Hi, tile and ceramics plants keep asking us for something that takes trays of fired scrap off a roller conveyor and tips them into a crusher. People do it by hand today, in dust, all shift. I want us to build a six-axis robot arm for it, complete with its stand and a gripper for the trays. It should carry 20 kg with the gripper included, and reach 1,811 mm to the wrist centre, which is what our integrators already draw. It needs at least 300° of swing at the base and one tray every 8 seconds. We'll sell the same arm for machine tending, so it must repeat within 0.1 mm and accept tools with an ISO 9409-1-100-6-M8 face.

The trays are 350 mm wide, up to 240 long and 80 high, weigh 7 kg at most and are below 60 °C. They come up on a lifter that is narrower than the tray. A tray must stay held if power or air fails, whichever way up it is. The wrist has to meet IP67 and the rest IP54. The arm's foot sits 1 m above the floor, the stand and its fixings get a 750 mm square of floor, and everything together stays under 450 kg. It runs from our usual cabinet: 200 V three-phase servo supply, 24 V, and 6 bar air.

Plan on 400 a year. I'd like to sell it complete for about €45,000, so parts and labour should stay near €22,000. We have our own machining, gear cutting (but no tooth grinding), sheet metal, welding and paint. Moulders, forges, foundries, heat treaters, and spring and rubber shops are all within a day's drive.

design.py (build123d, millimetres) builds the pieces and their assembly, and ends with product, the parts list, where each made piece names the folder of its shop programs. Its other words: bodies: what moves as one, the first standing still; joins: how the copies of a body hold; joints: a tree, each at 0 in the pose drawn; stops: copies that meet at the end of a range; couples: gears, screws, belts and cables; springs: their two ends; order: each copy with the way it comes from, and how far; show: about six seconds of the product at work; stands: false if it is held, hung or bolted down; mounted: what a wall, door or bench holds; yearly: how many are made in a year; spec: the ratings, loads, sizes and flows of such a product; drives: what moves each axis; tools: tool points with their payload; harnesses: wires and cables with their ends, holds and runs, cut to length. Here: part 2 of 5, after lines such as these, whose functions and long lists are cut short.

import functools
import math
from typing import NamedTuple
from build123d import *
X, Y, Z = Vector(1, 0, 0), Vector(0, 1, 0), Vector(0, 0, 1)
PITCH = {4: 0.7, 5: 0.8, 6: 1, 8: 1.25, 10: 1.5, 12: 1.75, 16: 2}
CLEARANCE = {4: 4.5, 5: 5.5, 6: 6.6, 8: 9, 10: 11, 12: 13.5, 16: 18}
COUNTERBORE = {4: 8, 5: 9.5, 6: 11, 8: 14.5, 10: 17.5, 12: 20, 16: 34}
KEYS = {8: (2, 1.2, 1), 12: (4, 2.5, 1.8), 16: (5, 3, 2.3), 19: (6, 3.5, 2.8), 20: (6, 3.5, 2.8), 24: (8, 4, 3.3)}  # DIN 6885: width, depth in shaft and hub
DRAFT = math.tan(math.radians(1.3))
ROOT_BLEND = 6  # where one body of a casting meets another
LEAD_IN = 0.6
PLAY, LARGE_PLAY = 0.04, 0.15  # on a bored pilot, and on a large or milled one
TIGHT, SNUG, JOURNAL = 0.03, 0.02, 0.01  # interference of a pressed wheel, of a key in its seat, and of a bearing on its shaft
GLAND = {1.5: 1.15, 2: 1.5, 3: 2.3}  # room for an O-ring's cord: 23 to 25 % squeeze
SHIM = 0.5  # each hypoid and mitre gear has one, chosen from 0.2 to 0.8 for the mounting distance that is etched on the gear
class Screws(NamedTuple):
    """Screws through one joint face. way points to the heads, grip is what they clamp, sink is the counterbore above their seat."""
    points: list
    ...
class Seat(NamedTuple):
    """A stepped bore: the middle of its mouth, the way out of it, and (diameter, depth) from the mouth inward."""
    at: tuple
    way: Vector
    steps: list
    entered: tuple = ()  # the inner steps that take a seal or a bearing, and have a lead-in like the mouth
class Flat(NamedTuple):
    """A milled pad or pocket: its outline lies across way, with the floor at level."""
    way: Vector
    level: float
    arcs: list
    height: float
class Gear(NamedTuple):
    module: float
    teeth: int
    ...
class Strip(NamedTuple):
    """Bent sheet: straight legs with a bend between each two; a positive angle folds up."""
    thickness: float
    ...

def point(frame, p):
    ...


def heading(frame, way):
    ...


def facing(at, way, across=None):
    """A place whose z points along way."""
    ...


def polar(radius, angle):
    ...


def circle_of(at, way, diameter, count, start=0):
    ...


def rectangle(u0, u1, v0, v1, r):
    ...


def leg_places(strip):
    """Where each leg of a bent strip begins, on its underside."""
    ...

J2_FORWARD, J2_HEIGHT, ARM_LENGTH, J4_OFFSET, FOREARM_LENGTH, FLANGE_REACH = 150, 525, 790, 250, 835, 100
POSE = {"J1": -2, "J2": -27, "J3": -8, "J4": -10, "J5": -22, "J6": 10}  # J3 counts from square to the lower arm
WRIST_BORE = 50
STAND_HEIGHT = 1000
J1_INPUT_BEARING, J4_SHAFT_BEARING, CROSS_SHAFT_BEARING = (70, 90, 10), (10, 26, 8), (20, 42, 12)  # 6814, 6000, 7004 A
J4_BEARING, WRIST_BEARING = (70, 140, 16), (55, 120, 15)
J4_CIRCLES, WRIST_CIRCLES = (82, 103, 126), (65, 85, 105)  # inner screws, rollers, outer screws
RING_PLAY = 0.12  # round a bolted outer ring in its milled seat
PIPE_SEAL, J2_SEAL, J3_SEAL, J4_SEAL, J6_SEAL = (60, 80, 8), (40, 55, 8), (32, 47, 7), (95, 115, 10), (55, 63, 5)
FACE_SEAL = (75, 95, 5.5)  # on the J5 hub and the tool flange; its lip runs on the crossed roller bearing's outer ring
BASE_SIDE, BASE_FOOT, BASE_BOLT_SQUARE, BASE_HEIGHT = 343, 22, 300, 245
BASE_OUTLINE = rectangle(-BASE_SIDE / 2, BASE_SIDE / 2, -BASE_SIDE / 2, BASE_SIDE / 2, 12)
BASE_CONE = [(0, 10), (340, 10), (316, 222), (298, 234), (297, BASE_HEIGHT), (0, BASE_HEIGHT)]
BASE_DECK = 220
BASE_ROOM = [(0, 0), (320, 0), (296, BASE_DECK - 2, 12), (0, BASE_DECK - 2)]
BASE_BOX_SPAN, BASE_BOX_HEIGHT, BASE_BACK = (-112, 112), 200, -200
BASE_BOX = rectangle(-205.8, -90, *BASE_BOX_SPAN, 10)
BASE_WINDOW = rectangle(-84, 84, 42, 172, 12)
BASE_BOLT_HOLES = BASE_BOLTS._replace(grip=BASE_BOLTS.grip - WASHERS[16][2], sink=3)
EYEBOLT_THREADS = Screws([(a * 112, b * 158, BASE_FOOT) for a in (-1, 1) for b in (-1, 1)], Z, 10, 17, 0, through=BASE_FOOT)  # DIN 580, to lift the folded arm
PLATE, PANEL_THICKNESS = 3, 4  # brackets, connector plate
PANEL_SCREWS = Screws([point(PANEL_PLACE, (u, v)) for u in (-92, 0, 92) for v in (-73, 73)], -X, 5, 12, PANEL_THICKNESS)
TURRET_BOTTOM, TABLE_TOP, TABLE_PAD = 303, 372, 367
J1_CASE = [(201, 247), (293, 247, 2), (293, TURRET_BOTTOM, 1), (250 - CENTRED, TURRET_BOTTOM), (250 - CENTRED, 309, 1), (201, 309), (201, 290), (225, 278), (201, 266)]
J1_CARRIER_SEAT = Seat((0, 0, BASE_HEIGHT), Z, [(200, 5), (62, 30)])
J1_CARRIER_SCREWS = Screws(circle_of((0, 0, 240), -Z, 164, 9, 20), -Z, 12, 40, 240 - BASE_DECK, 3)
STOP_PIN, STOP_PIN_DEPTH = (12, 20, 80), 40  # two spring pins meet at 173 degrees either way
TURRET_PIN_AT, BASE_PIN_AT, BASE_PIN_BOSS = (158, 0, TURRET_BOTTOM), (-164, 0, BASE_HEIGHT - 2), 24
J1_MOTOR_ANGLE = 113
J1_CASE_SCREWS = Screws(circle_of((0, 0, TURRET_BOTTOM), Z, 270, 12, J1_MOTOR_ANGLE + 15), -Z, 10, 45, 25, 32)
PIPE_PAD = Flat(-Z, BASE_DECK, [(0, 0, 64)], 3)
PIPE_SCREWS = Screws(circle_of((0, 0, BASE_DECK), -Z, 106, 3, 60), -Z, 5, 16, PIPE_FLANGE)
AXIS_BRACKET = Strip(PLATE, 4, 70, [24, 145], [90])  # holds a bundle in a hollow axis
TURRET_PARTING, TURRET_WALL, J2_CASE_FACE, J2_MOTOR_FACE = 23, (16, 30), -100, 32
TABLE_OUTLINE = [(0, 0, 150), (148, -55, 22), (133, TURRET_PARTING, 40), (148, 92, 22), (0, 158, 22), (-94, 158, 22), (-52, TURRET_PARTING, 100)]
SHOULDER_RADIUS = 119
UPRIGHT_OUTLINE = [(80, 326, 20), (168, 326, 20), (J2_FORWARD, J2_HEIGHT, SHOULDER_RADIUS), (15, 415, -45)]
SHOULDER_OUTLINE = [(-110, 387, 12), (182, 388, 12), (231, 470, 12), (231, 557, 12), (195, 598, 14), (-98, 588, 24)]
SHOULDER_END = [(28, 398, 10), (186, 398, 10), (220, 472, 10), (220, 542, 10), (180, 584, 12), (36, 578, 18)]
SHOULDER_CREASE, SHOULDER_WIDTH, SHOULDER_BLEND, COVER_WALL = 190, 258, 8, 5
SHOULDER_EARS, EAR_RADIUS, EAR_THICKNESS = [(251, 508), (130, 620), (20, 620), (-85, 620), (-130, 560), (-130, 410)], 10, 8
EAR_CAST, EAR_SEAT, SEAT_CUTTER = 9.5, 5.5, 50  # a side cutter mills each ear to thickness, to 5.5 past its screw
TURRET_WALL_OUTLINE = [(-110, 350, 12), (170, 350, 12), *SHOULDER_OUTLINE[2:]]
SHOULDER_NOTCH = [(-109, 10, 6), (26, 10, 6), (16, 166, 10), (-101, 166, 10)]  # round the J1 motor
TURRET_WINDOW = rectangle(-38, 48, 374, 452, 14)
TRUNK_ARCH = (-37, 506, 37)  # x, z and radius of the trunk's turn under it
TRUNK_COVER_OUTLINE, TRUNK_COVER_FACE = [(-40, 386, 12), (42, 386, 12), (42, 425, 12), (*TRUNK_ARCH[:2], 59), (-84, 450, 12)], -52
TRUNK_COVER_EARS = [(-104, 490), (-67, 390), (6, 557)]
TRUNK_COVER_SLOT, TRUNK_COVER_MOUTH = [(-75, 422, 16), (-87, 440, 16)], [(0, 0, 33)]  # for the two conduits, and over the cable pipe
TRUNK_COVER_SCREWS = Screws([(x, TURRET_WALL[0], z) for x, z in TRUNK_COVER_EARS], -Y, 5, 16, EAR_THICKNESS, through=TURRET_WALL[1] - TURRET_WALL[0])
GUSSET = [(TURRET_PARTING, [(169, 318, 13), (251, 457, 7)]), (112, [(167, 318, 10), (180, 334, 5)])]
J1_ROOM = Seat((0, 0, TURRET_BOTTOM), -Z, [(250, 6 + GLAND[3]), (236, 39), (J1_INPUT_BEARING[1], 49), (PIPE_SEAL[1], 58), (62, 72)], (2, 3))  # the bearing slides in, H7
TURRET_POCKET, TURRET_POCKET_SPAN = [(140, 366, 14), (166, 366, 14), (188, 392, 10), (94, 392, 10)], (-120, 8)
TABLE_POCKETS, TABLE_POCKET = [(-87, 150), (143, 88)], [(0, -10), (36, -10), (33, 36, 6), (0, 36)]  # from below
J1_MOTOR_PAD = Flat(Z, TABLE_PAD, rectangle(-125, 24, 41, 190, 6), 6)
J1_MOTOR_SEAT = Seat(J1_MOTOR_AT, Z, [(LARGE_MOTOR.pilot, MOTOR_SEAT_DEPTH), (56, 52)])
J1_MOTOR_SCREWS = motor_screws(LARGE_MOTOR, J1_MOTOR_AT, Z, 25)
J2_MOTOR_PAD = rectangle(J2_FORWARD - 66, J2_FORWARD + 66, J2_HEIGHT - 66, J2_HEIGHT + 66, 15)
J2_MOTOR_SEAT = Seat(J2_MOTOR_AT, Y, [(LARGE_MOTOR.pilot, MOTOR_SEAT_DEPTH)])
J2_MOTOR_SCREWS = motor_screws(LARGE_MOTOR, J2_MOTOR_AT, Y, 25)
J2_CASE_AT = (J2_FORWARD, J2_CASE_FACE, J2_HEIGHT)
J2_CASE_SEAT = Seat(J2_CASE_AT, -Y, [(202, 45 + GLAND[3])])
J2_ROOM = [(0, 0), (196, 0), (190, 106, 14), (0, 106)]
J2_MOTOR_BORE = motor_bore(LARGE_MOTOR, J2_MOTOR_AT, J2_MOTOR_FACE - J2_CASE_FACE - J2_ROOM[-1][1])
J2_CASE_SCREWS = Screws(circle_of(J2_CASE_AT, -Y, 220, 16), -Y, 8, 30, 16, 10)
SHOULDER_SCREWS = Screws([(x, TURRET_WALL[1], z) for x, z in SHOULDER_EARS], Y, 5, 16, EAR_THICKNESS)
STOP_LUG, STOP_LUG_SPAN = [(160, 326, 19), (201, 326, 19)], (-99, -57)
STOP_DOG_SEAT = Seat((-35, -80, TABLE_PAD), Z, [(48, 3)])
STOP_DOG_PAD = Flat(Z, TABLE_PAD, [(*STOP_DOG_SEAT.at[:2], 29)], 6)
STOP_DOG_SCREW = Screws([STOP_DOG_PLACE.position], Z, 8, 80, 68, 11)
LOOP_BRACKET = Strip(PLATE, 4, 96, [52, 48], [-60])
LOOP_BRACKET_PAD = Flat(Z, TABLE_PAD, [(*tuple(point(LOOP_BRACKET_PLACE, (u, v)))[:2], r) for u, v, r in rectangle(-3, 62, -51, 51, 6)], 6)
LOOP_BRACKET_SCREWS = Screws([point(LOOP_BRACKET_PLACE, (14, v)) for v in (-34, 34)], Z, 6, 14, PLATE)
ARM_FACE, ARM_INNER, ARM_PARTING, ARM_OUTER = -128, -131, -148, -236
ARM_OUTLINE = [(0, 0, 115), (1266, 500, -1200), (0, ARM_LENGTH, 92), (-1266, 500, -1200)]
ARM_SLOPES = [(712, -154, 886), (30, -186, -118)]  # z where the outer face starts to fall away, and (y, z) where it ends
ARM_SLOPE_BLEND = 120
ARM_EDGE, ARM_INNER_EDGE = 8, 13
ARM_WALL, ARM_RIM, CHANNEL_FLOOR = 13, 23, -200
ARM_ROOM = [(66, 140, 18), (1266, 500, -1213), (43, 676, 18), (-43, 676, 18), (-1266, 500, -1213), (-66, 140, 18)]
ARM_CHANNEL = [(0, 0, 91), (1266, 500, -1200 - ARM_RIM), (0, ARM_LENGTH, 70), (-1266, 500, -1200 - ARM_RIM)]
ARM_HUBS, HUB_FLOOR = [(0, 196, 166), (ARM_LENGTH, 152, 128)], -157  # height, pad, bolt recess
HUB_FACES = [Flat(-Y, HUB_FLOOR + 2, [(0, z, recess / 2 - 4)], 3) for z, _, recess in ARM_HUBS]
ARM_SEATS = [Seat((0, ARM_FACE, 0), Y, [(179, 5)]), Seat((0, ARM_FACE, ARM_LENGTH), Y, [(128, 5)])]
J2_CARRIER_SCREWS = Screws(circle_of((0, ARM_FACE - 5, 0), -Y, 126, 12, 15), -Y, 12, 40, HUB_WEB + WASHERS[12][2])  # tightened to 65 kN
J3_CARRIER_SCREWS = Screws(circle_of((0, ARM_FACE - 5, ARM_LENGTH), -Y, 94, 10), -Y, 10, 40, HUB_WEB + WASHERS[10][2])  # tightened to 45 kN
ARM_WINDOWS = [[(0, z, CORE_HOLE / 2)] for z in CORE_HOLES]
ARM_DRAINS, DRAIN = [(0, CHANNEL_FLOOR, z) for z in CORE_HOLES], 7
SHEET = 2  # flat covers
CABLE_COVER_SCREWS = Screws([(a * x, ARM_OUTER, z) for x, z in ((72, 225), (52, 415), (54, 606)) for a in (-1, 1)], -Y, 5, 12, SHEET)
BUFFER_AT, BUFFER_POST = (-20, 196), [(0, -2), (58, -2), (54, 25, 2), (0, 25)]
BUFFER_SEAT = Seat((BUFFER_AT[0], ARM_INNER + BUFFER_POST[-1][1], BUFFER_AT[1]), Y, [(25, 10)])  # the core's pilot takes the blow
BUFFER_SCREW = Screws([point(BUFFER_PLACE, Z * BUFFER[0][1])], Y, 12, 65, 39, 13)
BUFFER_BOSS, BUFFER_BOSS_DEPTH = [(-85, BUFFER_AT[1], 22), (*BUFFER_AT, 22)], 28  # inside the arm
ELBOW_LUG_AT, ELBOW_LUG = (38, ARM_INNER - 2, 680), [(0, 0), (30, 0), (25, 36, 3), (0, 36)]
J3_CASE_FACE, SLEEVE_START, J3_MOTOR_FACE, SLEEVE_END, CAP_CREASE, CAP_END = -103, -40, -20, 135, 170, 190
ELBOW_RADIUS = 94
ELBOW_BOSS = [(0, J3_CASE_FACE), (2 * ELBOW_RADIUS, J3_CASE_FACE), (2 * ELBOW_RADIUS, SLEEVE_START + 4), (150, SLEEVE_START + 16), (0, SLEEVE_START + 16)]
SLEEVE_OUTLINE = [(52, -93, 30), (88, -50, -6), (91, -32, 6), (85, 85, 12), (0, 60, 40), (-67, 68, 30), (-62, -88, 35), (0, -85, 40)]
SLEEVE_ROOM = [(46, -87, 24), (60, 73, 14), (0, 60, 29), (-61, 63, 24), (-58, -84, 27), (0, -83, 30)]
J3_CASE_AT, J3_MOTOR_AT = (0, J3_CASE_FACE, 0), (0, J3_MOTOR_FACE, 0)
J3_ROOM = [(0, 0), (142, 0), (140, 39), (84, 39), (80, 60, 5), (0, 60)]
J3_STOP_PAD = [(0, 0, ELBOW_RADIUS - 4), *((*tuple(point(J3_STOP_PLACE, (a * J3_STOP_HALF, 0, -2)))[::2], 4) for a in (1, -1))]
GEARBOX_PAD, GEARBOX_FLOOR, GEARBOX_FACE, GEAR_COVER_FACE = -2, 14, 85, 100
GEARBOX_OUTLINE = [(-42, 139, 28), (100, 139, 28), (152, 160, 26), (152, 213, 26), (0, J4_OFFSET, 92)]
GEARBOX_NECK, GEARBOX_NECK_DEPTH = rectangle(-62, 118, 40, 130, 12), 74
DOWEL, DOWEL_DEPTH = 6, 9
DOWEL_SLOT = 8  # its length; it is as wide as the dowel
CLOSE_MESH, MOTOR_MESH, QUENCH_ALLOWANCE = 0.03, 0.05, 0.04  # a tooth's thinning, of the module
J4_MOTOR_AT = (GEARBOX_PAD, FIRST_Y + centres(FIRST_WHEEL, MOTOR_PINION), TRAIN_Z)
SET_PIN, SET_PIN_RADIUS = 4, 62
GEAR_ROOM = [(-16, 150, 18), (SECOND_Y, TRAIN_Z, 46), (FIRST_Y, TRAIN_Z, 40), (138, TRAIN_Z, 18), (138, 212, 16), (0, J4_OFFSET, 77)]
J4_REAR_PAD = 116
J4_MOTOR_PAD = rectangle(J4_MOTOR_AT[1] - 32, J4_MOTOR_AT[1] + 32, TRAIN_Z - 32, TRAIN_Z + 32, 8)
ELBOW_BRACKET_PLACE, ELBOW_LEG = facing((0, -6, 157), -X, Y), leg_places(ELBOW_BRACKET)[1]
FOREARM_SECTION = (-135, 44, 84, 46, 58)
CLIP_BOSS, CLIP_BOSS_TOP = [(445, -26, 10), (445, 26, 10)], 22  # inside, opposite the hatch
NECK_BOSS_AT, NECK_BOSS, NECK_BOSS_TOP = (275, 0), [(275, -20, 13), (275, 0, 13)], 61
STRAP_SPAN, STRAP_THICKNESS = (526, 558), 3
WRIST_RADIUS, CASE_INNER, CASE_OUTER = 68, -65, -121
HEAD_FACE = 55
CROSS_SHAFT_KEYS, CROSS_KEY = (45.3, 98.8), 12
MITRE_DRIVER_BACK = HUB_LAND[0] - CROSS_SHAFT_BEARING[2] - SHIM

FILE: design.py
MITRE_DRIVER_HUB = [(28, 49), (28, MITRE_DRIVER_BACK), (20, MITRE_DRIVER_BACK), (20, 39)]  # shrunk on; a shim behind each gear brings both cones to the wrist centre
MITRE_DRIVEN_HUB = [(78, 62 - SHIM), (55, 62 - SHIM), (55, 39)]
MITRE_DISH, MITRE_BACK = (66.8, 39), (78, 49)

# ---- Wrist head and flange
HEAD_SIDE = [(0, 26), (112, 26), (124, 32), (124, HEAD_FACE), (0, HEAD_FACE)]
HEAD_RING = [(0, 25), (114, 25), (128, 32), (128, 72), (0, 72)]
HEAD_SIDE_PAD = Flat(-Y, -HEAD_FACE, [(0, 0, 60.5)], 12)
HEAD_SIDE_SEAT = Seat((0, -HEAD_FACE, 0), -Y, [(98, GLAND[1.5]), (94, 21)])
HEAD_RELIEF = Flat(-Y, CASE_INNER + 2, rectangle(48, 86, -19, 19, 11), 2)  # where the cast ring passes the wrist case
J6_BEARING_FACE = 62
HEAD_FRONT_SEAT = Seat((72, 0, 0), X, [(WRIST_BEARING[1] + RING_PLAY, 72 - J6_BEARING_FACE), (94, 38), (J6_SEAL[1], 43), (57, 50)], (2,))
J6_BEARING_SCREWS = Screws(circle_of((J6_BEARING_FACE, 0, 0), X, WRIST_CIRCLES[2], 8, 22.5), X, 5, 18, 9.6, 6)
FLANGE_DIAMETER, FLANGE_BACK = 94, 77 + FACE_SEAL[2]
TOOL_FLANGE = [(WRIST_BORE, 26, 0.8), (55, 26, 0.8), (55, 77), (FACE_SEAL[0], 77, 0.5), (FACE_SEAL[0], FLANGE_BACK), (FLANGE_DIAMETER - PLAY, FLANGE_BACK, 0.6),
               (FLANGE_DIAMETER - PLAY, FLANGE_REACH, 0.8), (WRIST_BORE, FLANGE_REACH, 1)]
FLANGE_SCREWS = Screws(circle_of((J6_BEARING_FACE, 0, 0), X, WRIST_CIRCLES[0], 8), X, 5, 35, 27, 12)

# ---- Gripper; its frame lies on the flange's face
# It takes trays 350 wide, up to 240 long and 80 high, of 7 kg at most
TOOL_CIRCLE = 80
GRIPPER_BACK, GRIPPER_FRONT = 22, 34
ISO_OUTSIDE, ISO_CIRCLE, ISO_RECESS, ISO_PIN = 125, 100, 63, 8  # ISO 9409-1-100-6-M8
ADAPTER = [(FLANGE_DIAMETER, -3, 0.5), (ISO_OUTSIDE, -3, 0.5), (ISO_OUTSIDE, GRIPPER_BACK, 0.6), (ISO_RECESS, GRIPPER_BACK, 0.6), (ISO_RECESS, 0), (FLANGE_DIAMETER, 0)]
ISO_THREADS = Screws(circle_of((GRIPPER_BACK, 0, 0), X, ISO_CIRCLE, 6), X, 8, 25, GRIPPER_FRONT - GRIPPER_BACK)
ISO_PIN_AT = (GRIPPER_BACK, 0, ISO_CIRCLE / 2)
GRIPPER_SCREWS = ISO_THREADS._replace(points=[p for p in ISO_THREADS.points if abs(p.Z) > 1])  # the four that stand clear of the cylinders
CENTRING_SEAT = ISO_RECESS + 0.08  # pressed into the gripper plate, u6
CENTRING_RING = [(WRIST_BORE, 18, 1.5), (ISO_RECESS - PLAY, 18, 0.6), (ISO_RECESS - PLAY, GRIPPER_BACK), (CENTRING_SEAT, GRIPPER_BACK + 1), (CENTRING_SEAT, GRIPPER_FRONT, 0.5),
                 (WRIST_BORE, GRIPPER_FRONT, 0.5)]
ADAPTER_SLOT = Flat(Z, 3, [(0, -15, 8), (0, -66, 8)], 19)  # for the tool's hose and cable
TOOL_SCREWS = Screws(circle_of((0, 0, 0), X, TOOL_CIRCLE, 8, 22.5), X, 6, 22, 13, 9.5)
TOOL_DOWEL = 42  # along z
# Pilots centre the adapter and the gripper. Each one's dowel only sets its angle, in a slot that points at the axis
SLOT_ENDS = [a * (DOWEL_SLOT - DOWEL) / 2 for a in (-1, 1)]
TOOL_DOWEL_SLOT = Flat(-Z, DOWEL_DEPTH, [(0, TOOL_DOWEL + end, DOWEL / 2) for end in SLOT_ENDS], DOWEL_DEPTH)
ISO_PIN_SLOT = Flat(X, GRIPPER_BACK, [(0, ISO_CIRCLE / 2 + end, ISO_PIN / 2) for end in SLOT_ENDS], GRIPPER_FRONT - GRIPPER_BACK)
GRIPPER_HALF_WIDTH, GRIPPER_HALF_HEIGHT = 240, 80
GRIPPER_OUTLINE = rectangle(-GRIPPER_HALF_WIDTH, GRIPPER_HALF_WIDTH, -GRIPPER_HALF_HEIGHT, GRIPPER_HALF_HEIGHT, 4)
GRIPPER_SEAT = Seat((GRIPPER_FRONT, 0, 0), X, [(ISO_RECESS, GRIPPER_FRONT - GRIPPER_BACK)])
JAW_STROKE, GUIDE_Z, GUIDE_Y, CARRIAGE_Y, GUIDE_LENGTH = 30, 54, 175, 185, 120
SLIDE_BACK, SLIDE_FRONT = GRIPPER_FRONT + 28, GRIPPER_FRONT + 40  # on profile rails of size 15
SLIDE_EDGE = 132
SLIDE_OUTLINE = rectangle(SLIDE_EDGE, GRIPPER_HALF_WIDTH, -75, 75, 4)
GUIDE_SCREWS = Screws([(GRIPPER_FRONT, GUIDE_Y + a * 30, b * GUIDE_Z) for a in (-1, 1) for b in (-1, 1)], X, 4, 20, 9.7, 6, through=12)
CARRIAGE_SCREWS = Screws([(SLIDE_BACK, CARRIAGE_Y + a * 13, c * GUIDE_Z + b * 13) for a in (-1, 1) for b in (-1, 1) for c in (-1, 1)], X, 4, 12, 7.5, 5)
CYLINDER_SPAN, CYLINDER_SIDE, CYLINDER_HEIGHT, CYLINDER_BORE, ROD, ROD_END = (30, 100), 34, 50, 25, 10, 146
CARRIAGE = (4.3, 61, 34)  # gap under it, length, width
CARRIAGE_THREADS = Screws([(SLIDE_BACK - GRIPPER_FRONT, a * 13, b * 13) for a in (-1, 1) for b in (-1, 1)], X, 4, 12, 7.5)
JAW_SIDES = {"left jaw": Rot(0, 0, 0), "right jaw": Rot(180, 0, 0)}
FITTING_HEIGHT = 12
FITTING = [(0, -1), (11, -1), (11, FITTING_HEIGHT, 1), (0, FITTING_HEIGHT)]
CYLINDER_X = GRIPPER_FRONT + CYLINDER_SIDE / 2
CYLINDER_PORTS = (38, 90)
CYLINDER_SCREWS = Screws([(GRIPPER_FRONT, y, z) for z in (-18, 18) for y in (54, 78)], X, 4, 45, CYLINDER_SIDE, through=12)
PISTON, PISTON_WIDTH = CYLINDER_SPAN[0] + 8 + JAW_STROKE, 12  # with the jaws open
# Two switches in the slots of one cylinder report "open" and "on a tray". With no tray the piston runs 5 past the second
TRAY_TRAVEL, SWITCH, SWITCH_SLOT = 25, (5, 22), 4  # the switch's side and length
SWITCH_SLOTS = [(x, 1.5 - CYLINDER_HEIGHT / 2) for x in (40, 47)]
SWITCH_PLACES = [Pos(x, PISTON + PISTON_WIDTH / 2 - travel, z) for (x, z), travel in zip(SWITCH_SLOTS, (0, TRAY_TRAVEL))]
SWITCH_LEAD = (0, SWITCH[1] / 2, -1.5 - SWITCH[0] / 2)
LEAD_WAY_AT, LEAD_WAY, LEAD_WAY_BORE = (GRIPPER_FRONT, 126, -28), 20, 15
LEAD_WAY_LINING = GRIPPER_FRONT - GRIPPER_BACK + 1  # the grommet covers both edges of the hole
# A spring between the slides holds a tray with no air at all. On a tray it pulls each jaw in with 64 N, and the racks add the two
JAW_SPRING_WIRE, JAW_SPRING_OUTSIDE, JAW_SPRING_COILS, JAW_SPRING_FREE = 2, 16, 56, 140
ANCHOR_THREADS = Screws([((SLIDE_BACK + SLIDE_FRONT) / 2, SLIDE_EDGE, a * 58) for a in (1, -1)], -Y, 5, 10, 0)  # so that a slide fits either side
ANCHOR_COLLAR, ANCHOR_HEIGHT, ANCHOR_EYE, ANCHOR_EYE_LEVEL = 8, 10, 3, 5.5
JAW_SPRING_FITTED = 2 * (SLIDE_EDGE - ANCHOR_EYE_LEVEL) - ANCHOR_EYE
JAW_SPRING_PLACE = facing(Vector(ANCHOR_THREADS.points[0]) - Y * (SLIDE_EDGE - JAW_SPRING_FITTED / 2), -Y)
LUG_OUTLINE, LUG_BACK = rectangle(ROD_END, 198, -12, 12, 2), 40
LUG_SCREWS = Screws([(SLIDE_BACK, y, 0) for y in (170, 189)], X, 5, 20, 10, 3)
ROD_THREAD = Screws([(CYLINDER_X, ROD_END, 0)], -Y, 8, 12, 0)
# A rack on each slide meshes with one pinion, so the jaws close on the middle and both cylinders resist a side load
RACK_SIDE, RACK_SPAN, RACK_GAPS = 10, (-11, 153), (-2, 10)  # its first and last tooth gap, counted from the pinion with the jaws open
RACK_BACK = SLIDE_BACK - RACK_SIDE
PINION_Z, PINION_PIN, PINION_PIN_LENGTH = -49.5, 8, 30  # on a shoulder screw, ISO 7379
JAW_PINION = Gear(1.25, 24, RACK_BACK + 0.1, GRIPPER_FRONT + PINION_PIN_LENGTH - 0.1, CLOSE_MESH)
JAW_PINION_BLANK = [(PINION_PIN, JAW_PINION.start, 0.3), (JAW_PINION.tip, JAW_PINION.start), (JAW_PINION.tip, JAW_PINION.end), (PINION_PIN, JAW_PINION.end, 0.3)]
PINION_THREAD = Screws([(GRIPPER_FRONT, 0, PINION_Z)], X, 6, 11, 0, through=GRIPPER_FRONT - GRIPPER_BACK)
RACK_PITCH, RACK_LINE = math.pi * JAW_PINION.module, PINION_Z + JAW_PINION.module * JAW_PINION.teeth / 2
RACK_Z = RACK_LINE - JAW_PINION.module + RACK_SIDE / 2
RACK_SCREWS = Screws([(SLIDE_BACK, y, RACK_Z) for y in (138, 148)], X, 4, 16, 7.5, 5, through=RACK_SIDE)
OVER_PINION = Pos(0, 0, 2 * PINION_Z) * Rot(180, 0, 0)  # from the left jaw's rack to the right jaw's
SLIDE_RACK_SCREWS = [RACK_SCREWS, RACK_SCREWS.within(OVER_PINION * JAW_SIDES["right jaw"])]  # so that a slide fits either side
RACK_GUIDE_HALF, RACK_WAY = 17, RACK_Z + RACK_SIDE / 2 + PLAY - PINION_Z
RACK_GUIDE = rectangle(-RACK_GUIDE_HALF, RACK_GUIDE_HALF, PINION_Z - 29.5, PINION_Z + 29.5, 2)
RACK_CHANNEL = Flat(X, RACK_BACK - 0.05, rectangle(-RACK_GUIDE_HALF - 7, RACK_GUIDE_HALF + 7, PINION_Z - RACK_WAY, PINION_Z + RACK_WAY, 6), RACK_SIDE + 0.05)
RACK_GUIDE_SCREWS = Screws([(GRIPPER_FRONT, y, -65) for y in (-11, 11)], X, 4, 20, 12, 6, through=GRIPPER_FRONT - GRIPPER_BACK)
FINGER_INNER, FINGER_OUTER, FINGER_END, FINGER_HALF_HEIGHT = 208, 226, 325, 42
FINGER_Y = (FINGER_INNER + FINGER_OUTER) / 2
FINGER_OUTLINE = rectangle(SLIDE_FRONT, FINGER_END, -FINGER_HALF_HEIGHT, FINGER_HALF_HEIGHT, 1)
FINGER_SCREWS = Screws([(SLIDE_FRONT, FINGER_Y, z) for z in (-28, 0, 28)], -X, 6, 16, 5.5, 7)
PAD_THICKNESS, PAD_OUTLINE = 8, rectangle(110, 320, -40, 40, 4)
TIP_OUTLINE, TIP_THICKNESS = [(192, -74, 6), (221, -74, 6), (221, 32, 6), (212, 32, 6), (200, -8, -6), (192, -22, 6)], 12  # its lip stands before the tray's front wall
TIP_SCREWS = Screws([(FINGER_END, FINGER_Y, z) for z in (-25, 25)], X, 5, 20, TIP_THICKNESS)
LEDGE_OUTLINE, KEEPER_OUTLINE = rectangle(165, 318, 182, FINGER_OUTER, 5), rectangle(165, 235, 186, FINGER_OUTER, 5)
FINGER_EDGE_SCREWS = [Screws([(x, FINGER_Y, a * FINGER_HALF_HEIGHT) for x in (180, 220, 300)], Z * a, 4, 12, PLATE) for a in (-1, 1)]  # alike, so that a finger fits either side
LEDGE_SCREWS, KEEPER_SCREWS = FINGER_EDGE_SCREWS[0], FINGER_EDGE_SCREWS[1]._replace(points=FINGER_EDGE_SCREWS[1].points[:2])
GUARD_FRONT = 82
GUARD = Strip(SHEET, 3, 274, [GUARD_FRONT - GRIPPER_BACK - 5, 2 * GRIPPER_HALF_HEIGHT - 6, GUARD_FRONT - GRIPPER_BACK - 5], [-90, -90])
GUARD_PLACE = Pos(GRIPPER_BACK, 0, GRIPPER_HALF_HEIGHT)
GUARD_SCREWS = [Screws([(28, y, a * GRIPPER_HALF_HEIGHT) for y in (-126, 0, 126)], Z * a, 4, 10, SHEET) for a in (1, -1)]
GUARD_SLOTS = [[(-8, a * y, 5), (CYLINDER_X - GRIPPER_BACK + 3, a * y, 5)] for y in CYLINDER_PORTS for a in (-1, 1)]
VALVE_OUTLINE, VALVE_DEPTH = rectangle(160, 224, -18, 36, 3), 24
VALVE_OUTLETS, VALVE_INLET, VALVE_SOCKET = [(10, y, 36) for y in (169, 184, 200, 215)], (10, 160, -7), (10, 160, 7)
VALVE_SCREWS = Screws([(GRIPPER_BACK, y, 20) for y in (172, 212)], -X, 4, 30, 21, 4, through=12)
VALVE_PORT = Screws([VALVE_INLET], -Y, 5, 4, 0)  # takes a check valve, which keeps the air in the gripper if the arm's hose fails
CHECK_VALVE = [(0, -VALVE_PORT.length), (VALVE_PORT.size, -VALVE_PORT.length, 0.4), (VALVE_PORT.size, 0), (10, 0, 0.5), (10, 22, 1), (0, 22)]
DISTRIBUTOR_SPAN, DISTRIBUTOR_Z, DISTRIBUTOR_DEPTH, SOCKET_STUB = (150, 238), -66, 20, 6
DISTRIBUTOR_OUTLINE = rectangle(*DISTRIBUTOR_SPAN, DISTRIBUTOR_Z - 13, DISTRIBUTOR_Z + 13, 3)
DISTRIBUTOR_INLET = (GRIPPER_BACK - DISTRIBUTOR_DEPTH / 2, DISTRIBUTOR_SPAN[0] - SOCKET_STUB, DISTRIBUTOR_Z)
DISTRIBUTOR_PORTS = [(GRIPPER_BACK - DISTRIBUTOR_DEPTH - SOCKET_STUB, y, DISTRIBUTOR_Z) for y in (176, 194, 212)]
DISTRIBUTOR_SCREWS = Screws([(GRIPPER_BACK, y, DISTRIBUTOR_Z) for y in (160, 228)], -X, 4, 30, DISTRIBUTOR_DEPTH, through=12)

# ---- Cable clips: where the bundle lies on its face, the face's normal, the way across the bundle to the screw, the bundle's size
CLIP_BAND, CLIP_WIDTH, CLIP_TAB = 2.5, 15, 2
TRUNK, BUNDLE, MOTOR_CONDUIT, CONDUIT, WRIST_BUNDLE, TOOL_LINES = 23, 17, 23, 19, 14, 10


class Clip(NamedTuple):
    place: Location
    size: int

    @property
    def screw(self):
        return Screws([point(self.place, (self.size / 2 + CLIP_BAND + 7, 0))], heading(self.place, Z), 6, 10, CLIP_TAB)

    @property
    def middle(self):
        return point(self.place, (0, 0, self.size / 2 + CLIP_BAND))

    def on(self, place):
        return self._replace(place=place * self.place)


AXIS_LEG, LOOP_LEG = leg_places(AXIS_BRACKET)[1], leg_places(LOOP_BRACKET)[1]
AXIS_CLIPS = [Clip(AXIS_LEG * facing((135, 0), -Z, Y), TRUNK), Clip(AXIS_LEG * facing((90, 0), -Z, -Y), WRIST_BUNDLE)]
LOCK_WASHER, RING_TERMINAL = (5.3, 10, 0.6), 0.8  # DIN 6798 A
EARTH_SCREW = Screws([point(ELBOW_LEG, (90, 22))], heading(ELBOW_LEG, -Z), 5, 12, LOCK_WASHER[2] + RING_TERMINAL)
ARM_EARTH_SCREW = EARTH_SCREW._replace(points=[Vector(38, CHANNEL_FLOOR, 235)], way=-Y, through=ARM_WALL)
BASE_EARTH_PAD = Flat(-Z, BASE_DECK, [(-112, 0, 12), (-112, 30, 12)], 3)  # left bare
BASE_EARTH_SCREW = EARTH_SCREW._replace(points=[Vector(*BASE_EARTH_PAD.arcs[0][:2], BASE_DECK)], way=-Z)
LOOP_CLIPS = [Clip(LOOP_LEG * facing((36, 13, PLATE), Z, Y), MOTOR_CONDUIT), Clip(LOOP_LEG * facing((36, -16, PLATE), Z, -Y), CONDUIT)]
# The trunk twists freely from the clip in the base to the first on the turret, and branches under the second.
TURRET_CLIPS = [Clip(facing((TRUNK_ARCH[0] + a * TRUNK_ARCH[2], TURRET_WALL[0], TRUNK_ARCH[1] - 8), -Y, X * -a), TRUNK) for a in (1, -1)]
TURRET_CLIP_SCREWS = [clip.screw._replace(through=TRUNK_COVER_SCREWS.through) for clip in TURRET_CLIPS]
MOTOR_CLIP = Clip(ELBOW_LEG * facing((143, 24), -Z, -X), BUNDLE)
ARM_CLIPS = [Clip(facing((x, CHANNEL_FLOOR, z), -Y, X * math.copysign(1, x)), size) for z in (125, 680) for x, size in ((13, MOTOR_CONDUIT), (-16, CONDUIT))]
ELBOW_CLIPS = [Clip(facing((0, -45, 172), -X, -Z), CONDUIT), Clip(facing((0, 68, 278), -X, Y), CONDUIT)]
NECK_CLIP = Clip(facing((*NECK_BOSS_AT, NECK_BOSS_TOP), Z, -Y), CONDUIT)
WRIST_CLIPS = [Clip(facing((CLIP_BOSS[0][0], CLIP_BOSS_TOP, a * 10), -Y, Z * a), WRIST_BUNDLE) for a in (1, -1)]  # a spare turn of cable lies between them
STRAP_EYE = (sum(STRAP_SPAN) / 2, -10, FOREARM_SECTION[2] + STRAP_THICKNESS + CONDUIT / 2)
GRIPPER_CLIP = Clip(facing((GRIPPER_BACK, 66, DISTRIBUTOR_Z), -X, Z), TOOL_LINES)

# ---- Grease plugs, DIN 906 M10x1, an inlet and an outlet to each gear room: mouth, way out, depth of the hole
PLUG, PLUG_PITCH, PLUG_LENGTH, PLUG_THREAD = 10, 1, 8, 11
J1_PLUGS = [((5, -62, 370), Z, 30), ((-72, -6, 371.3), Z, 32)]
TURRET_PLUGS = [*J1_PLUGS, *((Vector(J2_FORWARD, -30, J2_HEIGHT) + way * SHOULDER_RADIUS, way, 28) for way in (Z, -X))]
J1_DRAIN_WAY = Vector(polar(1, J1_MOTOR_ANGLE + 120))
J1_DRAINS = [(J1_DRAIN_WAY * J1_CASE[1][0] / 2 + Z * 260, J1_DRAIN_WAY, 48)]  # low in the reducer's case
J4_PIN_PLUG = ((0, -SET_PIN_RADIUS - 2, J4_OFFSET), -X, GEARBOX_FLOOR + 1)
ELBOW_PLUGS = [*((Vector(0, -52) + way * ELBOW_RADIUS, way, 56) for way in (-X, -Z)), J4_PIN_PLUG]
GEAR_COVER_PLUGS = [((GEAR_COVER_FACE, y, z), X, 15) for y, z in ((108, 218), (70, 146))]
SPUR_PLUGS = [((692, y, a * FOREARM_SECTION[2]), Z * a, 48) for y, a in ((-60, 1), (-62, -1))]
HYPOID_PLUGS = [((FOREARM_LENGTH, -103, a * WRIST_RADIUS), Z * a, 22) for a in (-1, 1)]  # between the two rings
CASE_PLUGS = SPUR_PLUGS + HYPOID_PLUGS
HEAD_PLUGS = [((-HEAD_SIDE[2][0] / 2, -42, 0), -X, 17), ((45, HEAD_RING[2][0] / 2, 0), Y, 19)]  # the mitre mesh lies between them

# ---- Zero marks, drilled in a jig: mouth, way out. The two at a joint stand in line at its zero, which fixes the motor's turn;
# the encoder's reading within that turn is recorded at the works
ZERO_MARK = (3, 1.5)  # diameter, depth
BASE_MARKS = [((0, -148.7, 240), -Y)]
TURRET_MARKS = [((0, -TABLE_OUTLINE[0][2], 310), -Y), ((268.4, -92, J2_HEIGHT), X)]
ARM_MARKS = [((ARM_OUTLINE[0][2], ARM_PARTING, 0), X), ((-ARM_OUTLINE[2][2], ARM_PARTING, ARM_LENGTH), -X)]
ELBOW_MARKS = [((-ELBOW_RADIUS, -95, 0), -X)]
GEAR_COVER_MARKS = [((113, 0, J4_OFFSET + 73), Z)]
FOREARM_MARKS = [((132, 0, 65.3), Z)]
CASE_MARKS = [((FOREARM_LENGTH, -72, WRIST_RADIUS), Z)]
HEAD_MARKS = [((0, -48, HEAD_SIDE[2][0] / 2), Z), ((56, 0, HEAD_RING[2][0] / 2), Z)]
FLANGE_MARKS = [((0, FLANGE_DIAMETER / 2, 86), Y)]

BASE = Pos(0, 0, STAND_HEIGHT) * Rot(0, 0, -90)
TURRET = BASE * Rot(0, 0, POSE["J1"])
ARM = TURRET * Pos(J2_FORWARD, 0, J2_HEIGHT) * Rot(0, POSE["J2"], 0)
ELBOW = ARM * Pos(0, 0, ARM_LENGTH) * Rot(0, -POSE["J3"], 0)
FOREARM = ELBOW * Pos(0, 0, J4_OFFSET) * Rot(POSE["J4"], 0, 0)
WRIST = FOREARM * Pos(FOREARM_LENGTH, 0, 0) * Rot(0, -POSE["J5"], 0)
FLANGE = WRIST * Rot(POSE["J6"], 0, 0)
TOOL = FLANGE * Pos(FLANGE_REACH, 0, 0)


# ======== Features. Those with a mode work on the part that is being built.
CUT = Mode.SUBTRACT


def across(way, level):
    """The sketch plane across an axis: (y, z) across x, (x, z) across y, (x, y) across z."""
    return Plane.YZ.offset(level) if way.X else Plane.XZ.offset(-level) if way.Y else Plane.XY.offset(level)


def tangents(arcs, inset=0):
    """Start, middle, end and signed radius of each arc of an outline."""
    rounds = [(Vector(u, v), r - inset) for u, v, r in arcs]
    normals = []
    for (a, ra), (b, rb) in zip(rounds, rounds[1:] + rounds[:1]):
        normals.append(math.atan2((b - a).Y, (b - a).X) - math.acos((ra - rb) / (b - a).length))
    spans = []
    for k, (centre, r) in enumerate(rounds):
        sense = math.copysign(1, r)
        turn = sense * ((sense * (normals[k] - normals[k - 1])) % math.tau)
        spans.append((*(centre + Vector(math.cos(t), math.sin(t)) * r for t in (normals[k - 1] + turn * f for f in (0, 0.5, 1))), r))
    return spans


def outline(way, level, arcs, inset=0):
    if len(arcs) == 1:
        edges = [Edge.make_circle(arcs[0][2] - inset, Plane(arcs[0][:2]))]
    else:
        spans, edges = tangents(arcs, inset), []
        for span, following in zip(spans, spans[1:] + spans[:1]):
            edges += [Edge.make_three_point_arc(*span[:3]), Edge.make_line(span[2], following[0])]
    return across(way, level) * Face(Wire(edges))


def prism(way, arcs, start, end, mode=Mode.ADD, inset=0):
    return extrude(outline(way, min(start, end), arcs, inset), abs(end - start), dir=way, mode=mode)


def drafted(way, arcs, parting, *ends, mode=Mode.ADD, inset=0):
    """An outline that narrows from the parting toward each end."""
    return loft([outline(way, level, arcs, inset + abs(level - parting) * DRAFT) for level in sorted((parting, *ends))], ruled=True, mode=mode)


def chamfered(profile):
    """The (radius, z) corners of a turned profile with its chamfers cut."""
    corners, out = [Vector(c[0] / 2, c[1]) for c in profile], []
    for k, corner in enumerate(corners):
        neighbours = (corners[k - 1], corners[(k + 1) % len(corners)])
        out += [corner + (n - corner).normalized() * profile[k][2] for n in neighbours] if len(profile[k]) > 2 else [corner]
    return [(p.X, p.Y) for p in out]


def turned(profile, places=Location(), mode=Mode.ADD):
    section = Face(Wire.make_polygon([(r, 0, z) for r, z in chamfered(profile)]))
    solid = revolve(section, Axis.Z, mode=Mode.PRIVATE).solid()
    return add([place * solid for place in (places if isinstance(places, list) else [places])], mode=mode)


def ring(bore, outside, start, end):
    return [(bore, start), (outside, start), (outside, end), (bore, end)]


def drill(points, way, diameter, depth):
    turned(ring(0, diameter, -depth, 1), [facing(p, way, square_to(way)) for p in points], CUT)


def square_to(way):
    return way.cross(Y if abs(way.Y) < 0.9 else X).normalized()


def tap(screws):
    size, core = screws.size, screws.size - PITCH[screws.size]
    below = [] if screws.through else [(core, -screws.thread), (core, -screws.drilled)]
    turned([(0, 0.5), (size, 0.5), (size, -screws.thread), *below, (0, -screws.drilled)], [facing(p, screws.way, square_to(screws.way)) for p in screws.points], CUT)


def clear(screws):
    hole, seat, top = CLEARANCE[screws.size], screws.grip, screws.grip + screws.sink
    above = [(COUNTERBORE[screws.size], seat), (COUNTERBORE[screws.size], top)] if screws.sink else []
    turned([(0, 0), (hole, 0), (hole, seat), *above, (0, top)], [facing(p, screws.way, square_to(screws.way)) for p in screws.points], CUT)


def bore(seat):
    profile, depth = [(0, 0)], 0
    for k, (diameter, floor) in enumerate(seat.steps):
        edge = [(diameter + 2 * LEAD_IN, -depth), (diameter, -depth - LEAD_IN)] if k in (0, *seat.entered) else [(diameter, -depth)]
        profile += [*edge, (diameter, -floor)]
        depth = floor
    turned([*profile, (0, -depth)], facing(seat.at, seat.way), CUT)


def mill(flat):
    extrude(outline(flat.way, flat.level, flat.arcs), flat.height, dir=flat.way, mode=CUT)


def dowel_slot(pair, way, depth=DOWEL_DEPTH):
    first, second = (Vector(at) for at in pair)
    shift = (second - first).normalized() * (DOWEL_SLOT - DOWEL) / 2
    return Flat(way, second.X - way.X * depth, [(end.Y, end.Z, DOWEL / 2) for end in (second - shift, second + shift)], depth)


def hole_and_slot(pair, way, depth=DOWEL_DEPTH):
    drill(pair[:1], way, DOWEL, depth)
    mill(dowel_slot(pair, way, depth))


def plug_holes(plugs):
    for at, way, depth in plugs:
        drill([at], way, PLUG - PLUG_PITCH, depth)
        drill([at], way, PLUG, PLUG_THREAD)


def zero_marks(marks):
    for at, way in marks:
        drill([at], way, *ZERO_MARK)


def rim(part, way, level):
    """The edges that lie in the plane across way at level."""
    return part.edges().filter_by(lambda e: all(abs((e @ f).dot(way) - level) < 0.01 for f in (0, 0.5, 1)))


def creases(part):
    """The sharp inside edges."""
    def hollow(edge):
        normals = [face.normal_at(edge @ 0.5) for face in part.faces() if edge in face.edges()]
        return normals[0].dot(normals[-1]) < 0.95 and part.part.is_inside(edge @ 0.5 + (normals[0] - normals[1]).normalized() * 0.2)

    return part.edges().filter_by(hollow)


def flank(module, teeth, backlash):
    """Radius and half the tooth's angle at the root, and at the start, middle and tip of its involute."""
    pitch, pressure = module * teeth / 2, math.radians(20)
    base, root, tip = pitch * math.cos(pressure), pitch - 1.25 * module, pitch + module
    start = math.hypot(base, max(pitch * math.sin(pressure) - module / math.sin(pressure), 0))

    def half(r):
        roll = math.acos(base / r)
        return math.degrees((math.pi / 2 - backlash) / teeth + math.tan(pressure) - pressure - math.tan(roll) + roll)

    return [(root, half(start) + math.degrees(0.15 * module / root)), *((r, half(r)) for r in (start, (start + tip) / 2, tip))]


def cut_teeth(gear):
    """Involute teeth, one of them on +x."""
    side, edges = flank(gear.module, gear.teeth, gear.backlash), []
    for k in range(gear.teeth):
        rise, fall = ([Vector(*polar(r, k * 360 / gear.teeth + hand * a), gear.start) for r, a in side] for hand in (-1, 1))
        following = Vector(*polar(side[0][0], (k + 1) * 360 / gear.teeth - side[0][1]), gear.start)
        edges += [Edge.make_line(*rise[:2]), Edge.make_three_point_arc(*rise[1:]), Edge.make_line(rise[3], fall[3]),
                  Edge.make_three_point_arc(*fall[:0:-1]), Edge.make_line(fall[1], fall[0]), Edge.make_line(fall[0], following)]
    gaps = Face(Wire.make_circle(gear.tip / 2 + 1, Plane.XY.offset(gear.start)), [Wire(edges)])
    extrude(gaps, gear.end - gear.start, dir=Z, mode=CUT)


def block(x0, x1, y0, y1, z0, z1, mode=Mode.ADD):
    with Locations((x0, y0, z0)):
        Box(x1 - x0, y1 - y0, z1 - z0, align=Align.MIN, mode=mode)

def keyway(shaft, start, end, sides=(X,)):
    width, _, hub = KEYS[shaft]
    for side in sides:
        block(*sorted((0, side.X * (shaft / 2 + hub))), -width / 2, width / 2, start, end, CUT)


def key_outline(shaft, middle, length, narrower=0):
    width = KEYS[shaft][0] - narrower
    return [(0, middle - (length - width) / 2, width / 2), (0, middle + (length - width) / 2, width / 2)]


def keyseat(shaft, middle, length):
    return Flat(X, shaft / 2 - KEYS[shaft][1], key_outline(shaft, middle, length, SNUG), KEYS[shaft][1] + 0.5)  # P9


def cross_keyseat(middle, side):
    """Longer than its square-ended key, and cut through the collar."""
    shaft = CROSS_SHAFT_BEARING[0]
    seat = keyseat(shaft, middle, CROSS_KEY + KEYS[shaft][0])
    return seat._replace(way=side, level=side.X * seat.level, height=7.5)


def key(shaft, middle, length):
    _, sunk, hub = KEYS[shaft]
    prism(X, key_outline(shaft, middle, length), shaft / 2 - sunk, shaft / 2 + hub - 0.3)


def bend(strip):
    for place, leg, angle in zip(leg_places(strip), strip.legs, [*strip.angles, 0]):
        section = Face(Wire.make_polygon([(leg, a * strip.width / 2, z) for a, z in ((-1, 0), (1, 0), (1, strip.thickness), (-1, strip.thickness))]))
        extrude(place * section, leg, dir=heading(place, -X))
        if angle:
            pivot = strip.radius + strip.thickness if angle > 0 else -strip.radius
            revolve(place * section, Axis(point(place, (leg, 0, pivot)), heading(place, Y * -math.copysign(1, angle))), abs(angle))


def section_arcs(right, left, half, right_corner, left_corner):
    """A forearm section; both sides are slightly crowned, for draft."""
    crown_right, crown_left = 0.3 + (half - right_corner) * 0.03, 0.3 + (half - left_corner) * 0.03
    r, l = right + right_corner + crown_right, left - left_corner - crown_left
    return [(r, right_corner - half, right_corner), (l, left_corner - half, left_corner), (left - left_corner, 0, left_corner),
            (l, half - left_corner, left_corner), (r, half - right_corner, right_corner), (right + right_corner, 0, right_corner)]


def flowing(rows, inset=0, mode=Mode.ADD):
    return loft([outline(X, row[0], section_arcs(*row[1:]), inset) for row in rows], mode=mode)


FOREARM_OUTLINE = section_arcs(*FOREARM_SECTION)


# ======== Castings: the skin, the cored room, then the machined piece
@functools.cache
def base_skin():
    with BuildPart() as skin:
        drafted(Z, BASE_BOX, 0, BASE_BOX_HEIGHT)
        fillet(rim(skin, Z, BASE_BOX_HEIGHT), 4)
        drafted(Z, BASE_OUTLINE, 0, BASE_FOOT)
        turned(BASE_CONE)
        fillet(creases(skin), ROOT_BLEND)
        drafted(Z, [(BASE_PIN_AT[0] + x, 0, BASE_PIN_BOSS) for x in (0, BASE_PIN_BOSS)], BASE_BOX_HEIGHT - 2, BASE_PIN_AT[2])
    return skin.part


def base_room():
    with BuildPart() as room:
        turned(BASE_ROOM)
        prism(X, BASE_WINDOW, BASE_BACK - 10, -100)
    return room.part


def make_base():
    with BuildPart() as base:
        add(base_skin())
        add(base_room(), mode=CUT)
        split(bisect_by=across(X, BASE_BACK), keep=Keep.TOP)
        bore(J1_CARRIER_SEAT)
        mill(PIPE_PAD)
        mill(BASE_EARTH_PAD)
        drill([BASE_PIN_AT], Z, STOP_PIN[1], STOP_PIN_DEPTH)
        clear(J1_CARRIER_SCREWS)
        clear(BASE_BOLT_HOLES)
        for screws in (PIPE_SCREWS, PANEL_SCREWS, BASE_EARTH_SCREW, EYEBOLT_THREADS):
            tap(screws)
        zero_marks(BASE_MARKS)
    return base.part


def stop_lug():
    with BuildPart() as lug:
        drafted(Y, STOP_LUG, *STOP_LUG_SPAN[::-1])
        fillet([edge for y in STOP_LUG_SPAN for edge in rim(lug, Y, y)], ROOT_BLEND)
    return lug.part


@functools.cache
def turret_skin():
    with BuildPart() as skin:
        prism(Z, TABLE_OUTLINE, TURRET_BOTTOM, TABLE_TOP + 1)
        for side in (-1, 1):  # the table's top falls away from the parting
            split(bisect_by=Plane((0, TURRET_PARTING, TABLE_TOP), z_dir=(0, side * DRAFT, 1)), keep=Keep.BOTTOM)
        drafted(Y, UPRIGHT_OUTLINE, TURRET_PARTING, J2_CASE_FACE, TURRET_WALL[1], inset=-2)
        drafted(Y, TURRET_WALL_OUTLINE, TURRET_PARTING, *TURRET_WALL)
        for x, z in SHOULDER_EARS[2:]:
            drafted(Y, [(x, z, EAR_RADIUS)], TURRET_PARTING, *TURRET_WALL)
        loft([outline(Y, y, TURRET_WINDOW, -abs(y - TURRET_PARTING) * 2 * DRAFT) for y in (TURRET_WALL[0] - 1, TURRET_PARTING, TURRET_WALL[1] + 1)], ruled=True, mode=CUT)
        loft([outline(Y, y, arcs) for y, arcs in GUSSET], ruled=True)
        drafted(Y, J2_MOTOR_PAD, TURRET_PARTING, J2_MOTOR_FACE)
        add(stop_lug())
    return skin.part


def make_turret():
    with BuildPart() as turret:
        add(turret_skin())
        turned(J2_ROOM, facing(J2_CASE_AT, Y), CUT)
        drafted(Y, TURRET_POCKET, *TURRET_POCKET_SPAN, mode=CUT)
        turned(TABLE_POCKET, [Pos(x, y, TURRET_BOTTOM) for x, y in TABLE_POCKETS], CUT)
        for flat in (J1_MOTOR_PAD, LOOP_BRACKET_PAD, STOP_DOG_PAD):
            mill(flat)
        for seat in (J1_ROOM, J1_MOTOR_SEAT, J2_CASE_SEAT, J2_MOTOR_BORE, J2_MOTOR_SEAT, STOP_DOG_SEAT):
            bore(seat)
        for screws in (J1_CASE_SCREWS, J1_MOTOR_SCREWS, J2_CASE_SCREWS, J2_MOTOR_SCREWS, SHOULDER_SCREWS, LOOP_BRACKET_SCREWS, STOP_DOG_SCREW,
                       TRUNK_COVER_SCREWS, *TURRET_CLIP_SCREWS):
            tap(screws)
        drill([TURRET_PIN_AT], -Z, STOP_PIN[1], STOP_PIN_DEPTH)
        plug_holes(TURRET_PLUGS)
        zero_marks(TURRET_MARKS)
    return turret.part


def shoulder_body(wall=0, start=TURRET_WALL[1]):
    """A drafted sleeve, a rounded crease, the bevel, and its rounded edge."""
    def section(y, share, edge=0):
        arcs = [[a + (b - a) * share for a, b in zip(near, far)] for near, far in zip(SHOULDER_OUTLINE, SHOULDER_END)]
        return outline(Y, y, arcs, wall + edge + (min(y, SHOULDER_CREASE) - TURRET_WALL[1]) * DRAFT * (1 - share))

    crease, end, blend = SHOULDER_CREASE - wall / 2, SHOULDER_WIDTH - wall, SHOULDER_BLEND
    share = blend / (end - crease)
    sections = [section(start, 0), section(crease - blend, 0), section(crease, share / 4), section(crease + blend, share),
                section(end - blend, 1 - share), section(end - blend / 3, 1 - share / 3, blend / 8), section(end, 1, blend / 2)]
    with BuildPart() as body:
        for first, past in ((0, 2), (1, 4), (3, 5), (4, 7)):
            loft(sections[first:past], ruled=past - first == 2)
    return body.part


def ears(way, at, body, start, end):
    """Screw ears that run into the wall of a cover."""
    middle = outline(Z, 0, body).center()
    for u, v in at:
        root = Vector(u, v) + (middle - Vector(u, v)).normalized() * EAR_RADIUS
        drafted(way, [(u, v, EAR_RADIUS), (root.X, root.Y, EAR_RADIUS)], start, end, inset=(EAR_CAST - abs(end - start)) * DRAFT)


def ear_seats(screws, body):
    """What the side cutter takes off each ear; it comes in square to the wall."""
    way, seats = screws.way, []
    level = Vector(screws.points[0]).dot(way) * sum(way)
    for at in map(Vector, screws.points):
        wall = outline(way, level, body).outer_wire().closest_points(at)[0]
        middle = across(way, level).to_local_coords(at + (at - wall).normalized() * (SEAT_CUTTER / 2 - EAR_SEAT))
        seats.append(Flat(way, level + screws.grip * sum(way), [(middle.X, middle.Y, SEAT_CUTTER / 2)], EAR_CAST - screws.grip))
    return seats


def shoulder_shell(start=TURRET_WALL[1]):
    with BuildPart() as shell:
        add(shoulder_body(0, start))
        ears(Y, SHOULDER_EARS, SHOULDER_OUTLINE, start, TURRET_WALL[1] + EAR_CAST)
        add(shoulder_body(COVER_WALL, start - 1), mode=CUT)
        prism(Z, SHOULDER_NOTCH, TABLE_TOP - 5, TABLE_TOP + 20, CUT)
    return shell.part


def make_shoulder_cover():
    with BuildPart() as cover:
        add(shoulder_shell())
        for seat in ear_seats(SHOULDER_SCREWS, SHOULDER_OUTLINE):
            mill(seat)
        clear(SHOULDER_SCREWS)
    return cover.part


def trunk_cover_body(wall=0, start=TURRET_WALL[0]):
    with BuildPart() as body:
        drafted(Y, TRUNK_COVER_OUTLINE, start, TRUNK_COVER_FACE + wall, inset=wall - (start - TURRET_WALL[0]) * DRAFT)
        fillet(rim(body, Y, TRUNK_COVER_FACE + wall), 9 - wall)
    return body.part


def trunk_cover_shell(start=TURRET_WALL[0]):
    with BuildPart() as shell:
        add(trunk_cover_body(0, start))
        ears(Y, TRUNK_COVER_EARS, TRUNK_COVER_OUTLINE, start, TURRET_WALL[0] - EAR_CAST)
        add(trunk_cover_body(COVER_WALL, start + 1), mode=CUT)
        prism(Y, TRUNK_COVER_SLOT, TRUNK_COVER_FACE + 10, start, CUT)
        prism(Z, TRUNK_COVER_MOUTH, TABLE_TOP, TABLE_TOP + 12, CUT)
    return shell.part


def make_trunk_cover():
    with BuildPart() as cover:
        add(trunk_cover_shell())
        for seat in ear_seats(TRUNK_COVER_SCREWS, TRUNK_COVER_OUTLINE):
            mill(seat)
        clear(TRUNK_COVER_SCREWS)
    return cover.part


@functools.cache
def arm_skin():
    with BuildPart() as skin:
        drafted(Y, ARM_OUTLINE, ARM_PARTING, ARM_INNER, ARM_OUTER)
        fillet(rim(skin, Y, ARM_INNER), ARM_INNER_EDGE)
        for start, y, z in ARM_SLOPES:
            split(bisect_by=Plane((0, ARM_OUTER, start), z_dir=(0, 1, (ARM_OUTER - y) / (z - start))), keep=Keep.TOP)
        fillet(rim(skin, Y, ARM_OUTER).filter_by(Axis.X), ARM_SLOPE_BLEND)
        fillet(rim(skin, Y, ARM_OUTER).sort_by(Axis.X)[0], ARM_EDGE)
        loft([outline(Y, y, ARM_CHANNEL, (y - ARM_OUTER) * 2 * DRAFT) for y in (ARM_OUTER - 1, CHANNEL_FLOOR)], ruled=True, mode=CUT)
        for z, pad, recess in ARM_HUBS:
            turned([(0, -3), (pad + 2, -3), (pad, ARM_FACE - ARM_INNER), (0, ARM_FACE - ARM_INNER)], facing((0, ARM_INNER, z), Y))
            turned([(0, 0), (recess, 0, 3), (recess + 4, HUB_FLOOR - CHANNEL_FLOOR + 1), (0, HUB_FLOOR - CHANNEL_FLOOR + 1)], facing((0, HUB_FLOOR, z), -Y), CUT)
        turned(ELBOW_LUG, facing(ELBOW_LUG_AT, Y))
        turned(BUFFER_POST, facing((BUFFER_AT[0], ARM_INNER, BUFFER_AT[1]), Y))
        for at, blend in ((ELBOW_LUG_AT, ROOT_BLEND / 2), (BUFFER_SEAT.at, ROOT_BLEND)):
            fillet(rim(skin, Y, ARM_INNER).sort_by_distance(at)[0], blend)
    return skin.part


def arm_room():
    with BuildPart() as room:
        drafted(Y, ARM_ROOM, ARM_INNER - ARM_WALL, CHANNEL_FLOOR + ARM_WALL)
        fillet(rim(room, Y, ARM_INNER - ARM_WALL) + rim(room, Y, CHANNEL_FLOOR + ARM_WALL), 6)
        prism(Y, BUFFER_BOSS, ARM_INNER - BUFFER_BOSS_DEPTH, ARM_INNER, CUT)
        for window in ARM_WINDOWS:
            prism(Y, window, ARM_INNER - ARM_WALL, ARM_INNER + 1)
    return room.part


def make_lower_arm():
    with BuildPart() as arm:
        add(arm_skin())
        add(arm_room(), mode=CUT)
        for seat in (*ARM_SEATS, BUFFER_SEAT):
            bore(seat)
        for face in HUB_FACES:
            mill(face)
        drill(ARM_DRAINS, -Y, DRAIN, ARM_WALL)
        clear(J2_CARRIER_SCREWS)
        clear(J3_CARRIER_SCREWS)
        for screws in (CABLE_COVER_SCREWS, BUFFER_SCREW, ARM_EARTH_SCREW, *(clip.screw for clip in ARM_CLIPS)):
            tap(screws)
        zero_marks(ARM_MARKS)
    return arm.part


@functools.cache
def elbow_skin():
    _, motor_y, motor_z = J4_MOTOR_AT
    with BuildPart() as skin:
        prism(Y, SLEEVE_OUTLINE, SLEEVE_START - 1, SLEEVE_END)
        for side in (-1, 1):  # the sleeve's closed end is drafted both ways
            split(bisect_by=Plane((0, SLEEVE_START, 0), z_dir=(side * DRAFT, 1, 0)), keep=Keep.TOP)
        turned(ELBOW_BOSS, facing((0, 0, 0), Y, Z))
        prism(Y, J3_STOP_PAD, J3_CASE_FACE, SLEEVE_START + 3)
        drafted(X, GEARBOX_NECK, 0, GEARBOX_NECK_DEPTH)
        drafted(X, GEARBOX_OUTLINE, 0, GEARBOX_FACE, inset=-GEARBOX_FACE * DRAFT)
        drafted(X, [(0, J4_OFFSET, J4_REAR_PAD / 2)], 0, GEARBOX_PAD)
        drafted(X, J4_MOTOR_PAD, 0, GEARBOX_PAD)
    return skin.part


def elbow_rooms():
    with BuildPart() as rooms:
        prism(Y, SLEEVE_ROOM, J3_MOTOR_FACE + 2, SLEEVE_END)
        turned(J3_ROOM, facing(J3_CASE_AT, Y))
    return rooms.part


def gear_room(mouth=GEARBOX_FACE):
    with BuildPart() as room:
        drafted(X, GEAR_ROOM, mouth, GEARBOX_FLOOR, inset=(GEARBOX_FACE - mouth) * DRAFT)
        fillet(rim(room, X, GEARBOX_FLOOR), 3)
    return room.part
